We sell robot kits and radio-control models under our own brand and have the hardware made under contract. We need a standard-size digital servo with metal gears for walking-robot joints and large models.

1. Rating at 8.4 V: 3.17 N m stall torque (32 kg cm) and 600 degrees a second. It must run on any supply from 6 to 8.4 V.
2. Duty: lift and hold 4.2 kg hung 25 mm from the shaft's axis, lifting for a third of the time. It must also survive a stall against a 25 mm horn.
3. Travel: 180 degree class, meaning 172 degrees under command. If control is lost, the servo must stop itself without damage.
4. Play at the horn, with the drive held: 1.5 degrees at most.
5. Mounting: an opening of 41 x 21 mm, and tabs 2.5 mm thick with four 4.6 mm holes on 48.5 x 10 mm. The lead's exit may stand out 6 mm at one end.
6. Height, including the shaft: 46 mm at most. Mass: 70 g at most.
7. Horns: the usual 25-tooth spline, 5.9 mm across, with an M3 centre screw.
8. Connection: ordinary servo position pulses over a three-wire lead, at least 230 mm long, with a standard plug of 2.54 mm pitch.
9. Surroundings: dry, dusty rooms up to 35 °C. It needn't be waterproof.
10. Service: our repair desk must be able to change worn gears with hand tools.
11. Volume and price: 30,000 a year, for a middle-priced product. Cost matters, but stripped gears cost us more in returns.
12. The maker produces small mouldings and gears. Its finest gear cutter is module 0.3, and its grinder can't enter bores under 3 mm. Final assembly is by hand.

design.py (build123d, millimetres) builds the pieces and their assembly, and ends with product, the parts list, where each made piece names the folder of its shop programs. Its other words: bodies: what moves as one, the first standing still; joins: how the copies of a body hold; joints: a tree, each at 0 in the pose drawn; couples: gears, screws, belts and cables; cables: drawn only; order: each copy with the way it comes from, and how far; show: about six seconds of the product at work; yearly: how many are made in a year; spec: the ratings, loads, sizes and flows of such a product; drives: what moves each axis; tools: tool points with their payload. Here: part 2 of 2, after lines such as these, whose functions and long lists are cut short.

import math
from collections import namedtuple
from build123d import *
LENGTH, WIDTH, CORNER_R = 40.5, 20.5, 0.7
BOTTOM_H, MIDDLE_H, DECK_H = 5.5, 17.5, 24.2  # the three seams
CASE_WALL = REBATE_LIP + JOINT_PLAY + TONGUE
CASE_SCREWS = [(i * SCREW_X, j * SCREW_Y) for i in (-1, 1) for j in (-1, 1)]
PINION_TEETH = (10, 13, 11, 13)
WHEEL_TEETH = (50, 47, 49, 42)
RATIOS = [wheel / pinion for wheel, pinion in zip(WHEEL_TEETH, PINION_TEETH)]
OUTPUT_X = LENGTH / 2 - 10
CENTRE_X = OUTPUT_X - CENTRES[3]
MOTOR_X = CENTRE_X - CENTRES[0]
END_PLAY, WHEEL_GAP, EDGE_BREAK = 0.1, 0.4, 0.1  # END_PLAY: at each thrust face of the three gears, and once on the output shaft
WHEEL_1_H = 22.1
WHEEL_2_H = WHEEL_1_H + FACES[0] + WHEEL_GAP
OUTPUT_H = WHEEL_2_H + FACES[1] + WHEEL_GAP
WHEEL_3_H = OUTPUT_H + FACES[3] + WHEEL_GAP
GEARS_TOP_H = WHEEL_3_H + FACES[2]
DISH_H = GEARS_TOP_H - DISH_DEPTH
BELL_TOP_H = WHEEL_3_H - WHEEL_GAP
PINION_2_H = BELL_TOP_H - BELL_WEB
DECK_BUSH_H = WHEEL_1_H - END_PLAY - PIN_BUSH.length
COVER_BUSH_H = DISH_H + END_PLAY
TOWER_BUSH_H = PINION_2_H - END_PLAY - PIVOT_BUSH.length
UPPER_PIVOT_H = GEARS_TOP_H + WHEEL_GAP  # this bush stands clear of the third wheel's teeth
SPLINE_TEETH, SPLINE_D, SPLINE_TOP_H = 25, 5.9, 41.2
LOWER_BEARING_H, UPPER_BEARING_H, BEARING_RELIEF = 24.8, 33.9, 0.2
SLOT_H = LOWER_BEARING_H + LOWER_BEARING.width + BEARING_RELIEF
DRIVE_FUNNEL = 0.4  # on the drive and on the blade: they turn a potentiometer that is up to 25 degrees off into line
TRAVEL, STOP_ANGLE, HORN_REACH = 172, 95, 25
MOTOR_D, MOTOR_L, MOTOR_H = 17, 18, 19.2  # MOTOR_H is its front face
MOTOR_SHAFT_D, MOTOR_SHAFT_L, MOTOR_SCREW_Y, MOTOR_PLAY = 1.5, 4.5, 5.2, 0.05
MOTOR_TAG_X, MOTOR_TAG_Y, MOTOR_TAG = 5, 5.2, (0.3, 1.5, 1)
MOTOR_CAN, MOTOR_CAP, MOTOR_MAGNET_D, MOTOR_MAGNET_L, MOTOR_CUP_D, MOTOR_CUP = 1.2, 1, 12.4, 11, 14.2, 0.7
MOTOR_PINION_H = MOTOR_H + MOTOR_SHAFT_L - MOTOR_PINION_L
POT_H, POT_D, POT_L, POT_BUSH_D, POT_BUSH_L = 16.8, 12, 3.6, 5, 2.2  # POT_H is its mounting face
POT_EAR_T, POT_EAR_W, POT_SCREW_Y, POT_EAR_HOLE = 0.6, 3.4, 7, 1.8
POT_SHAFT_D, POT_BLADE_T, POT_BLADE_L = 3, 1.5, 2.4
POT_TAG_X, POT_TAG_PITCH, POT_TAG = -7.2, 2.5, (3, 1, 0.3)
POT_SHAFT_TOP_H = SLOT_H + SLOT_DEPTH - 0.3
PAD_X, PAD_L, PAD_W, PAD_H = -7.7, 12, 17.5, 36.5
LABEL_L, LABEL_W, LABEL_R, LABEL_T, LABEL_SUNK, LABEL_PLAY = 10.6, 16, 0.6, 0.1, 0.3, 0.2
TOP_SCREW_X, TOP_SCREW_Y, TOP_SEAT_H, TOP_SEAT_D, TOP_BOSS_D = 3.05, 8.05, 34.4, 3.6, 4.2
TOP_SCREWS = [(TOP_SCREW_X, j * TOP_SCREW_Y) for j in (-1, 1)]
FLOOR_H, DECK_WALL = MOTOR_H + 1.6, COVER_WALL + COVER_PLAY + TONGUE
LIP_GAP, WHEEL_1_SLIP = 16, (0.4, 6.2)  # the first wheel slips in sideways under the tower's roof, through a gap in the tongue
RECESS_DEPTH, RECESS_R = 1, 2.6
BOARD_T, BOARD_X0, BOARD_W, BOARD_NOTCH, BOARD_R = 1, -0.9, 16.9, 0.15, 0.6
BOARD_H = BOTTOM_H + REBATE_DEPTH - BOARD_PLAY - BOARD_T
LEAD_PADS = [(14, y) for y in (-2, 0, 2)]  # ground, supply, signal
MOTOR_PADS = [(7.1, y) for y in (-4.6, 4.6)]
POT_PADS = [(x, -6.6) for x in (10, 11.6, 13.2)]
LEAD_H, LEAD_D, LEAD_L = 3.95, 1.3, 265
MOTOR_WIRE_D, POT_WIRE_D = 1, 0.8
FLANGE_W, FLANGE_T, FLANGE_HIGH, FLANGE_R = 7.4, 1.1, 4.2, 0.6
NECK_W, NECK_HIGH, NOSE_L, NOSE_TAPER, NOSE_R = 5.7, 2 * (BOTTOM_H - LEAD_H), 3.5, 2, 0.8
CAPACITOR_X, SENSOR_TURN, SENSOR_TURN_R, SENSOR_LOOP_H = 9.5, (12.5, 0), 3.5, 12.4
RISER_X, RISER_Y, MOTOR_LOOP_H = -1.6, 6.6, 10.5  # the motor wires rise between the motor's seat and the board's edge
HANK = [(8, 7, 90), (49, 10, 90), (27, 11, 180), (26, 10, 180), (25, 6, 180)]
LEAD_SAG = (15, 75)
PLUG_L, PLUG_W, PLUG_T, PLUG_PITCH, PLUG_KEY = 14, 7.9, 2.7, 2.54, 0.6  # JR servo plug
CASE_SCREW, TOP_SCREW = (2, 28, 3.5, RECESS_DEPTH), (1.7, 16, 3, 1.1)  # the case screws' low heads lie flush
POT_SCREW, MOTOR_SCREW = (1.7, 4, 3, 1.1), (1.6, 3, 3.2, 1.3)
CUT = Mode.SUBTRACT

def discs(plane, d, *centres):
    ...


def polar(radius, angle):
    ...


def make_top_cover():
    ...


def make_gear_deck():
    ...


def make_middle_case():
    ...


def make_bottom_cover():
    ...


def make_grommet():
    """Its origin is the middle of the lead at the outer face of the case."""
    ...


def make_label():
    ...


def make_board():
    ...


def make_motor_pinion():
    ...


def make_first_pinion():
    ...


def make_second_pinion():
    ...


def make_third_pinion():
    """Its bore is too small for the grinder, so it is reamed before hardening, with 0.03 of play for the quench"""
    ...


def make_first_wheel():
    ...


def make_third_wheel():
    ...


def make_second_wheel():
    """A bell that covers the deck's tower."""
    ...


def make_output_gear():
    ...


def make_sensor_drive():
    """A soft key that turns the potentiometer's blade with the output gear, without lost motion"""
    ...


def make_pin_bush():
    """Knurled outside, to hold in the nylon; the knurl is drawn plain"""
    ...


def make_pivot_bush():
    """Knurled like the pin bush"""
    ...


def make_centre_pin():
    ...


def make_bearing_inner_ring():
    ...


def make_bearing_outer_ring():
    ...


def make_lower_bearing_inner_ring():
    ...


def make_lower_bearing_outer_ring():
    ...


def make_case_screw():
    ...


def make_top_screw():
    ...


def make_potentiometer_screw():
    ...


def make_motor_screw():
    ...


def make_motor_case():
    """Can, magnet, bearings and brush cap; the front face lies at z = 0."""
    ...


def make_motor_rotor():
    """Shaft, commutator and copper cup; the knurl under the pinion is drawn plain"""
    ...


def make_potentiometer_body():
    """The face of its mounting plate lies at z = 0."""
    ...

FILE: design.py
def make_potentiometer_shaft():
    top = POT_SHAFT_TOP_H - POT_H
    with BuildPart() as shaft:
        extrude(discs(Plane.XY.offset(-POT_L / 2), POT_SHAFT_D, (0, 0)), top + POT_L / 2)
        with BuildSketch(Plane.XY.offset(top)):
            with GridLocations(0, POT_BLADE_T + POT_SHAFT_D, 1, 2):
                Rectangle(2 * POT_SHAFT_D, POT_SHAFT_D)
        extrude(amount=-POT_BLADE_L, mode=CUT)
        chamfer(shaft.edges().group_by(Axis.Z)[-1].filter_by(Axis.X), DRIVE_FUNNEL)
    return shaft.part


def make_plug():
    """The wires enter at x = 0; two bevels key it."""
    with BuildPart() as plug:
        Box(PLUG_L, PLUG_W, PLUG_T, align=(Align.MIN, Align.CENTER, Align.MIN))
        chamfer(plug.edges().filter_by(Axis.X).group_by(Axis.Z)[-1], PLUG_KEY)
        with BuildSketch(Plane.YZ.offset(PLUG_L)):
            with Locations(*[(k * PLUG_PITCH, PLUG_T / 2) for k in (-1, 0, 1)]):
                Rectangle(1, 1)
        extrude(amount=-PLUG_L / 2, mode=CUT)
        with Locations(*[(PLUG_L / 2.5, k * PLUG_PITCH, PLUG_T) for k in (-1, 0, 1)]):
            Box(3, 1.4, 1, mode=CUT)
    return plug.part


SERVO = Location((0, 0, WIDTH / 2), (-90, 0, 0))


def place(x, y, height, turn=0, upside_down=False):
    return SERVO * Location((x, y, height), (0, 0, turn)) * Rotation(180 if upside_down else 0, 0, 0)


def point(x, y, height):
    return [round(v, 3) for v in place(x, y, height).position]


def way(x, y, up):
    return [x, up, -y]


# Each gear is turned so that its pinion's gaps meet the next wheel's teeth; only the second wheel lies toward the motor from its pinion.
TURNS = [0]
for driver, driven, toward in zip(PINION_TEETH[::-1], WHEEL_TEETH[::-1], (0, 0, 180, 0)):
    TURNS.insert(0, (toward + (180 - driven * (TURNS[0] - toward - 180)) / driver) % 360)


def lead_stations():
    """Along the lead, from the grommet to the plug: length run, x, y and heading."""
    run, x, y, heading = 0, LENGTH / 2 + FLANGE_T + NOSE_L, LEAD_H, 0
    stations = [(run, x, y, heading)]
    for straight, radius, angle in HANK:
        for length, turn in [(straight / 2, 0)] * 2 + [(radius * math.radians(angle) / 3, math.radians(angle) / 3)] * 3:
            chord = 2 * radius * math.sin(turn / 2) if turn else length
            dx, dy = polar(chord, heading + turn / 2)
            run, x, y, heading = run + length, x + dx, y + dy, heading + turn
            stations.append((run, x, y, heading))
    dx, dy = polar(LEAD_L - run, heading)
    return stations + [(LEAD_L, x + dx, y + dy, heading)]


LEAD_WAY = lead_stations()
PLUG_AT = Location((*LEAD_WAY[-1][1:3], 0), (0, 0, math.degrees(LEAD_WAY[-1][3])))

if __name__ == "__main__":
    pin_bush, pivot_bush = make_pin_bush(), make_pivot_bush()
    case_screw, top_screw, pot_screw, motor_screw = make_case_screw(), make_top_screw(), make_potentiometer_screw(), make_motor_screw()
    assembly = Compound(children=[
        place(0, 0, MIDDLE_H) * make_gear_deck(),  # Gear deck-1
        place(0, 0, DECK_H) * make_top_cover(),  # Top cover-1
        place(0, 0, BOTTOM_H) * make_middle_case(),  # Middle case-1
        place(0, 0, 0) * make_bottom_cover(),  # Bottom cover-1
        place(PAD_X, 0, PAD_H - LABEL_SUNK) * make_label(),  # Label-1
        place(LENGTH / 2, 0, LEAD_H) * make_grommet(),  # Grommet-1
        place(0, 0, BOARD_H) * make_board(),  # Board-1
        place(MOTOR_X, 0, MOTOR_H) * make_motor_case(),  # Motor case-1
        place(MOTOR_X, 0, MOTOR_H) * make_motor_rotor(),  # Motor rotor-1
        place(MOTOR_X, 0, MOTOR_PINION_H, TURNS[0]) * make_motor_pinion(),  # Motor pinion-1
        place(CENTRE_X, 0, WHEEL_1_H, TURNS[1]) * make_first_wheel(),  # First wheel-1
        place(CENTRE_X, 0, WHEEL_1_H, TURNS[1]) * make_first_pinion(),  # First pinion-1
        place(MOTOR_X, 0, WHEEL_2_H, TURNS[2]) * make_second_wheel(),  # Second wheel-1
        place(MOTOR_X, 0, PINION_2_H, TURNS[2]) * make_second_pinion(),  # Second pinion-1
        place(CENTRE_X, 0, GEARS_TOP_H, TURNS[3], True) * make_third_wheel(),  # Third wheel-1
        place(CENTRE_X, 0, DISH_H, TURNS[3], True) * make_third_pinion(),  # Third pinion-1
        place(OUTPUT_X, 0, OUTPUT_H) * make_output_gear(),  # Output gear-1
        place(OUTPUT_X, 0, SLOT_H) * make_sensor_drive(),  # Sensor drive-1
        place(CENTRE_X, 0, DECK_BUSH_H) * make_centre_pin(),  # Centre pin-1
        *[place(CENTRE_X, 0, h) * pin_bush for h in (DECK_BUSH_H, COVER_BUSH_H)],  # Pin bush
        *[place(MOTOR_X, 0, h) * pivot_bush for h in (TOWER_BUSH_H, UPPER_PIVOT_H)],  # Pivot bush
        place(OUTPUT_X, 0, LOWER_BEARING_H) * make_lower_bearing_inner_ring(),  # Lower bearing inner ring-1
        place(OUTPUT_X, 0, LOWER_BEARING_H) * make_lower_bearing_outer_ring(),  # Lower bearing outer ring-1
        place(OUTPUT_X, 0, UPPER_BEARING_H) * make_bearing_inner_ring(),  # Bearing inner ring-1
        place(OUTPUT_X, 0, UPPER_BEARING_H) * make_bearing_outer_ring(),  # Bearing outer ring-1
        place(OUTPUT_X, 0, POT_H) * make_potentiometer_body(),  # Potentiometer body-1
        place(OUTPUT_X, 0, POT_H) * make_potentiometer_shaft(),  # Potentiometer shaft-1
        *[place(OUTPUT_X, j * POT_SCREW_Y, POT_H - POT_EAR_T, 0, True) * pot_screw for j in (-1, 1)],  # Potentiometer screw
        *[place(MOTOR_X, j * MOTOR_SCREW_Y, FLOOR_H) * motor_screw for j in (-1, 1)],  # Motor screw
        *[place(x, y, TOP_SEAT_H, 30) * top_screw for x, y in TOP_SCREWS],  # Top screw
        *[place(x, y, RECESS_DEPTH, 20, True) * case_screw for x, y in CASE_SCREWS],  # Case screw
        PLUG_AT * make_plug(),  # Plug-1
    ])

UP, DOWN = way(0, 0, 1), way(0, 0, -1)
NYLON = {"material": "PA6-GF30", "finish": "#2b2b2d plastic"}
WHEEL = {"material": "aluminium 7075-T6", "finish": "#55565a anodised aluminium"}
HARDENED = {"material": "case-hardening steel 16MnCr5", "finish": "blackened steel"}
MOTOR = "coreless DC motor 17 x 18, 7.4 V 13 W, 25200 rpm, stall torque 19 mN m, 1.08 ohm, knurled shaft 1.5"
POT = "servo potentiometer 5k linear, 220 deg, shaft 3 with blade"
MR106, SERIES_618 = "ball bearing MR106, 6 x 10 x 2.5", "open ball bearing 618/6, 6 x 13 x 3.5"
BRASS = {"material": "brass C360", "finish": "brass"}


def forming_screw(size, grams):
    d, length = size[:2]
    return {"bought": f"thread-forming screw for plastics {d} x {length}, pan head, cross recess PH0", "material": "steel", "finish": "blackened steel", "grams": grams,
            "threads": [{"male": True, "d": d, "pitch": -0.35 * d, "from": [0, 0, -max(length - 8, 0)], "to": [0, 0, -length]}]}


def put(*copies, way_in=UP, travel=20):
    return {"put": list(copies), "from": way_in, "travel": travel}


def hinge(name, body, x, height):
    return {"name": name, "type": "hinge", "on": "case", "moves": body, "at": point(x, 0, height), "axis": UP}


def station(x, y, height, *direction):
    return ["case", point(x, y, height), way(*direction)]


def lead_core(k, colour):
    """One core of the flat lead, from its pad under the board to its contact in the plug."""
    pad_x, pad_y = LEAD_PADS[k + 1]
    through = [station(pad_x, pad_y, BOARD_H, 1, -k / 3, -0.7), station(LENGTH / 2 - CASE_WALL - FLANGE_T, k * LEAD_D, LEAD_H, 1, 0, 0)]
    span, fall = LEAD_SAG[1] - LEAD_SAG[0], WIDTH / 2 - 1.5 * LEAD_D
    for run, x, y, heading in LEAD_WAY[:-1]:
        t = min(max((run - LEAD_SAG[0]) / span, 0), 1)
        through.append(["case", [x, y, WIDTH / 2 - k * LEAD_D - fall * t * t * (3 - 2 * t)], [*polar(1, heading), -6 * fall * t * (1 - t) / span]])
    through.append(["case", list((PLUG_AT * Pos(0, k * PLUG_PITCH, PLUG_T / 2)).position), [*polar(1, LEAD_WAY[-1][3]), 0]])
    return {"d": LEAD_D, "finish": f"{colour} plastic", "through": through}


def motor_wire(j, colour):
    pad_x, pad_y = MOTOR_PADS[j > 0]
    low, reach = MOTOR_H - MOTOR_L + 0.4 * MOTOR_TAG[2], (pad_x - RISER_X) / 2
    return {"d": MOTOR_WIRE_D, "finish": f"{colour} plastic",
            "through": [station(MOTOR_X + MOTOR_TAG_X, j * MOTOR_TAG_Y, low, 1, 0.55 * j, -0.3), station(RISER_X, j * RISER_Y, BOARD_H, 0, 0, 1), station(RISER_X, j * RISER_Y, MOTOR_LOOP_H, 0, 0, 1),
                        station(RISER_X + reach, j * RISER_Y, MOTOR_LOOP_H + reach, 1, -0.1 * j, 0), station(pad_x, pad_y + 0.6 * j, MOTOR_LOOP_H, 0, -0.25 * j, -1), station(pad_x, pad_y, BOARD_H + BOARD_T, 0, 0, -1)]}


def sensor_wire(k, colour):
    """From its tag over the capacitor, and round behind it to its pad."""
    (pad_x, pad_y), (turn_x, turn_y) = POT_PADS[k + 1], SENSOR_TURN
    tag_x, tag_y, radius = OUTPUT_X + POT_TAG_X, k * POT_TAG_PITCH, SENSOR_TURN_R + k * (POT_WIRE_D + 0.2)
    return {"d": POT_WIRE_D, "finish": f"{colour} plastic",
            "through": [station(tag_x, tag_y, POT_H - POT_EAR_T - POT_TAG[2], -0.6, 0, -1), station(tag_x + 2, tag_y, SENSOR_LOOP_H, 1, 0.1, 0),
                        station(turn_x, turn_y + radius, SENSOR_LOOP_H, 1, 0, 0), station(turn_x + radius, turn_y, SENSOR_LOOP_H, 0, -1, 0),
                        station(pad_x + 1, pad_y + 1.4, MOTOR_LOOP_H, -0.9, -0.8, -1), station(pad_x, pad_y, BOARD_H + BOARD_T, 0, 0, -1)]}


# Supply rails and what they feed
#   VBAT  6 to 8.4 V from the host, 7 A at stall: red and brown cores (0.33 mm2) from the plug to J1; C1 buffers it. It feeds the gate drivers U3 and U4.
#   Motor: H-bridge Q1 and Q2 (9 A), each gate driven both ways, at 30 kHz; red and black wires (0.2 mm2) from J2.
#   Current: shunt R6 and amplifier U5 (0.3 V an ampere) feed U1's comparator, whose event ends the timer's pulse, moving, stalled or reversing.
#          The limit is trimmed at the final test to 3.17 N m, 7 A at most.
#   Heat:  thermistor R8 lies beside the motor's can. From it and the current U1 works out the winding's temperature, and lowers the limit to keep it under 80 C.
#   +3V3  from regulator U2, 10 mA: controller U1, U5 and the potentiometer's track.
#   Potentiometer: three wires to J3; the wiper goes to U1's converter, and R9 pulls a broken one out of the range, which stops the motor.
#   Command pulse: orange core, through R1 to U1, which takes 2.4 V and more as high.
#   There is no brake, fuse or stop button; the host fuses and cuts the supply. U1's program isn't written here
CABLES = [
    lead_core(-1, "#6b3a26"), lead_core(0, "#d8261c"), lead_core(1, "#f29a1f"),
    motor_wire(-1, "red"), motor_wire(1, "black"),
    sensor_wire(-1, "black"), sensor_wire(0, "white"), sensor_wire(1, "red"),
]

product = {
    "name": "Standard digital servo, 32 kg cm, 180 degree version",
    "yearly": 30000,
    "pieces": {
        "Top cover": {"folder": "top_cover", **NYLON},
        "Gear deck": {"folder": "gear_deck", **NYLON},
        "Middle case": {"folder": "middle_case", "material": "aluminium 6063-T6", "finish": "#b3222c anodised aluminium"},
        "Bottom cover": {"folder": "bottom_cover", **NYLON},
        "Label": {"folder": "label", "material": "PET", "finish": "#f0603c plastic"},
        "Grommet": {"folder": "grommet", "material": "rubber NBR", "finish": "black rubber"},
        "Board": {"folder": "board", "material": "FR4", "finish": "red plastic"},
        "Motor pinion": {"folder": "motor_pinion", **BRASS},
        "First wheel": {"folder": "first_wheel", **WHEEL},
        "Second wheel": {"folder": "second_wheel", **WHEEL},
        "Third wheel": {"folder": "third_wheel", **HARDENED},
        "First pinion": {"folder": "first_pinion", "material": "alloy steel 42CrMo4", "finish": "blackened steel"},
        "Second pinion": {"folder": "second_pinion", **HARDENED},
        "Third pinion": {"folder": "third_pinion", **HARDENED},
        "Output gear": {"folder": "output_gear", **HARDENED, "finish": "nickel"},
        "Sensor drive": {"folder": "sensor_drive", "material": "TPU", "finish": "white plastic"},
        "Pin bush": {"folder": "pin_bush", **BRASS},
        "Pivot bush": {"folder": "pivot_bush", **BRASS},
        "Motor case": {"bought": MOTOR, "material": "steel", "finish": "nickel", "grams": 17.3,
                       "threads": [{"male": False, "d": MOTOR_SCREW[0], "pitch": 0.35, "from": [0, j * MOTOR_SCREW_Y, 0], "to": [0, j * MOTOR_SCREW_Y, -2 * MOTOR_CAN]} for j in (-1, 1)]},
        "Motor rotor": {"bought": MOTOR, "material": "steel", "finish": "copper", "grams": 3},
        "Potentiometer body": {"bought": POT, "material": "steel and phenolic", "finish": "#2f6b4a plastic", "grams": 1.1},
        "Potentiometer shaft": {"bought": POT, "material": "brass", "finish": "nickel", "grams": 0.8},
        "Bearing inner ring": {"bought": MR106, "material": "bearing steel 100Cr6", "finish": "steel", "grams": 0.2},
        "Bearing outer ring": {"bought": MR106, "material": "bearing steel 100Cr6", "finish": "steel", "grams": 0.4},
        "Lower bearing inner ring": {"bought": SERIES_618, "material": "bearing steel 100Cr6", "finish": "steel", "grams": 0.55},
        "Lower bearing outer ring": {"bought": SERIES_618, "material": "bearing steel 100Cr6", "finish": "steel", "grams": 1.35},
        "Centre pin": {"bought": "hardened and ground needle roller pin 2.5 x 15, DIN 5402, 0.002 to 0.008 under size, length h13", "material": "bearing steel 100Cr6", "finish": "steel", "grams": 0.57},
        "Case screw": forming_screw(CASE_SCREW, 0.65),
        "Top screw": forming_screw(TOP_SCREW, 0.28),
        "Potentiometer screw": forming_screw(POT_SCREW, 0.1),
        "Motor screw": {"bought": "ISO7045 M1.6x3"},  # set with thread-locking compound, which is no piece here
        "Plug": {"bought": "JR servo plug on its supply lead, 8.4 V DC and signal, 3 ways at 2.54", "material": "PA66", "finish": "black plastic", "grams": 0.5},
    },
    "bodies": {
        "case": ["Gear deck-1"],
        "output": ["Output gear-1", "Sensor drive-1", "Lower bearing outer ring-1", "Bearing inner ring-1", "Potentiometer shaft-1"],
        "third gear": ["Third wheel-1", "Third pinion-1"],
        "second gear": ["Second wheel-1", "Second pinion-1"],
        "first gear": ["First wheel-1", "First pinion-1"],
        "rotor": ["Motor rotor-1", "Motor pinion-1"],
    },
    "joins": [
        ["Motor pinion-1", "Motor rotor-1", "press"],
        *[[f"{n} pinion-1", f"{n} wheel-1", "press"] for n in ("First", "Second", "Third")],
        ["Sensor drive-1", "Output gear-1", "press"],
        ["Potentiometer shaft-1", "Sensor drive-1", "press"],
        ["Lower bearing outer ring-1", "Output gear-1", "press"],
        ["Bearing outer ring-1", "Top cover-1", "press"],  # a push fit at the loose end of the moulding's scatter; the shaft's shoulder traps it
        *[[f"{n} bush-1", "Gear deck-1", "press"] for n in ("Pin", "Pivot")],
        *[[f"{n} bush-2", "Top cover-1", "press"] for n in ("Pin", "Pivot")],
        ["Label-1", "Top cover-1", "glue"],
    ],
    "joints": [
        {**hinge("output", "output", OUTPUT_X, UPPER_BEARING_H), "range": [-TRAVEL / 2, TRAVEL / 2]},
        hinge("third gear", "third gear", CENTRE_X, WHEEL_3_H),
        hinge("second gear", "second gear", MOTOR_X, BELL_TOP_H),
        hinge("first gear", "first gear", CENTRE_X, WHEEL_2_H),
        hinge("rotor", "rotor", MOTOR_X, MOTOR_H),
    ],
    "couples": [
        {"follows": "third gear", "drive": "output", "ratio": -RATIOS[3], "between": ["Third pinion-1", "Output gear-1"]},
        {"follows": "second gear", "drive": "third gear", "ratio": -RATIOS[2], "between": ["Second pinion-1", "Third wheel-1"]},
        {"follows": "first gear", "drive": "second gear", "ratio": -RATIOS[1], "between": ["First pinion-1", "Second wheel-1"]},
        {"follows": "rotor", "drive": "first gear", "ratio": -RATIOS[0], "between": ["Motor pinion-1", "First wheel-1"]},
    ],
    # 260:1 at 63 % (friction 0.15; 72 % in fresh grease) turns the motor's 19.4 mN m at 7 A into 3.17 N m; 8.4 V would drive 7.4 A.
    # A third of that is sustained. Friction helps in holding it: 1 to 1.5 A, 1 to 2.3 W. Lifting it takes 2 to 2.3 A, for a third of the time.
    "drives": [{"joint": "output", "by": ["Motor case-1", "Motor rotor-1"], "rated": 1.05, "peak": 3.17, "speed": 600, "brake": False}],
    # The sustained load hangs at the last hole of the user's longest horn, which isn't drawn
    "tools": [{"on": "Output gear-1", "at": point(OUTPUT_X + HORN_REACH, 0, SPLINE_TOP_H), "payload_kg": 4.2}],
    "cables": CABLES,
    "order": [
        put("Gear deck-1"),
        put("Pin bush-1", "Pivot bush-1"),
        put("Potentiometer body-1", "Potentiometer shaft-1", way_in=DOWN),
        put("Potentiometer screw-1", "Potentiometer screw-2", way_in=DOWN),
        {"group": "motor", "steps": [put("Motor case-1", "Motor rotor-1"), put("Motor pinion-1")]},
        put("@motor", way_in=DOWN),
        put("Motor screw-1", "Motor screw-2"),
        put("Middle case-1", way_in=DOWN),
        {"group": "first gear", "steps": [put("First pinion-1"), put("First wheel-1", way_in=DOWN)]},
        {"put": ["@first gear"], "path": [way(0, 0, DECK_H + END_PLAY - WHEEL_1_H), way(*WHEEL_1_SLIP, 0), way(0, 0, 15)]},
        put("Centre pin-1"),
        {"group": "second gear", "steps": [put("Second wheel-1"), put("Second pinion-1")]},
        put("@second gear"),
        {"group": "output gear", "steps": [put("Output gear-1"), put("Sensor drive-1", way_in=DOWN), put("Lower bearing outer ring-1", "Lower bearing inner ring-1", way_in=DOWN)]},
        put("@output gear"),  # with the lug toward the lead; the potentiometer's blade lies about lengthwise, and the drive's funnel turns it into line
        {"group": "third gear", "steps": [put("Third pinion-1"), put("Third wheel-1")]},
        put("@third gear"),  # teeth and pins are then greased, and the grease is no piece here
        {"group": "top cover", "steps": [put("Top cover-1"), put("Pin bush-2", "Pivot bush-2", way_in=DOWN), put("Bearing outer ring-1", "Bearing inner ring-1", way_in=DOWN)]},
        put("@top cover"),
        put("Top screw-1", "Top screw-2"),
        put("Plug-1", way_in=[0, 0, 1]),  # it comes crimped on the lead, which is threaded through the grommet and soldered to the board first
        {"group": "bottom cover", "steps": [put("Bottom cover-1"), put("Grommet-1"), put("Board-1")]},  # the five inside wires are soldered to the board as it lies beside the case
        put("@bottom cover", way_in=DOWN),
        put(*[f"Case screw-{n}" for n in (1, 2, 3, 4)], way_in=DOWN, travel=35),
        put("Label-1"),
    ],
    "show": [
        {"move": {"output": TRAVEL / 2}, "seconds": 1.3},
        {"move": {"output": -TRAVEL / 2}, "seconds": 2.2},
        {"move": {"output": 45}, "seconds": 1.5},
        {"move": {"output": 0}, "seconds": 1},
    ],
    "spec": {"grams": 59.3, "volts": 8.4, "mates": [["Output gear-1", "M3"]], "loads": [
        {"joint": "output", "newton_metres": 3.17},
        {"on": "Output gear-1", "newtons": 127, "way": way(0, 1, 0), "at": point(OUTPUT_X, 0, SPLINE_TOP_H)},  # the horn's side pull at stall
    ]},
}
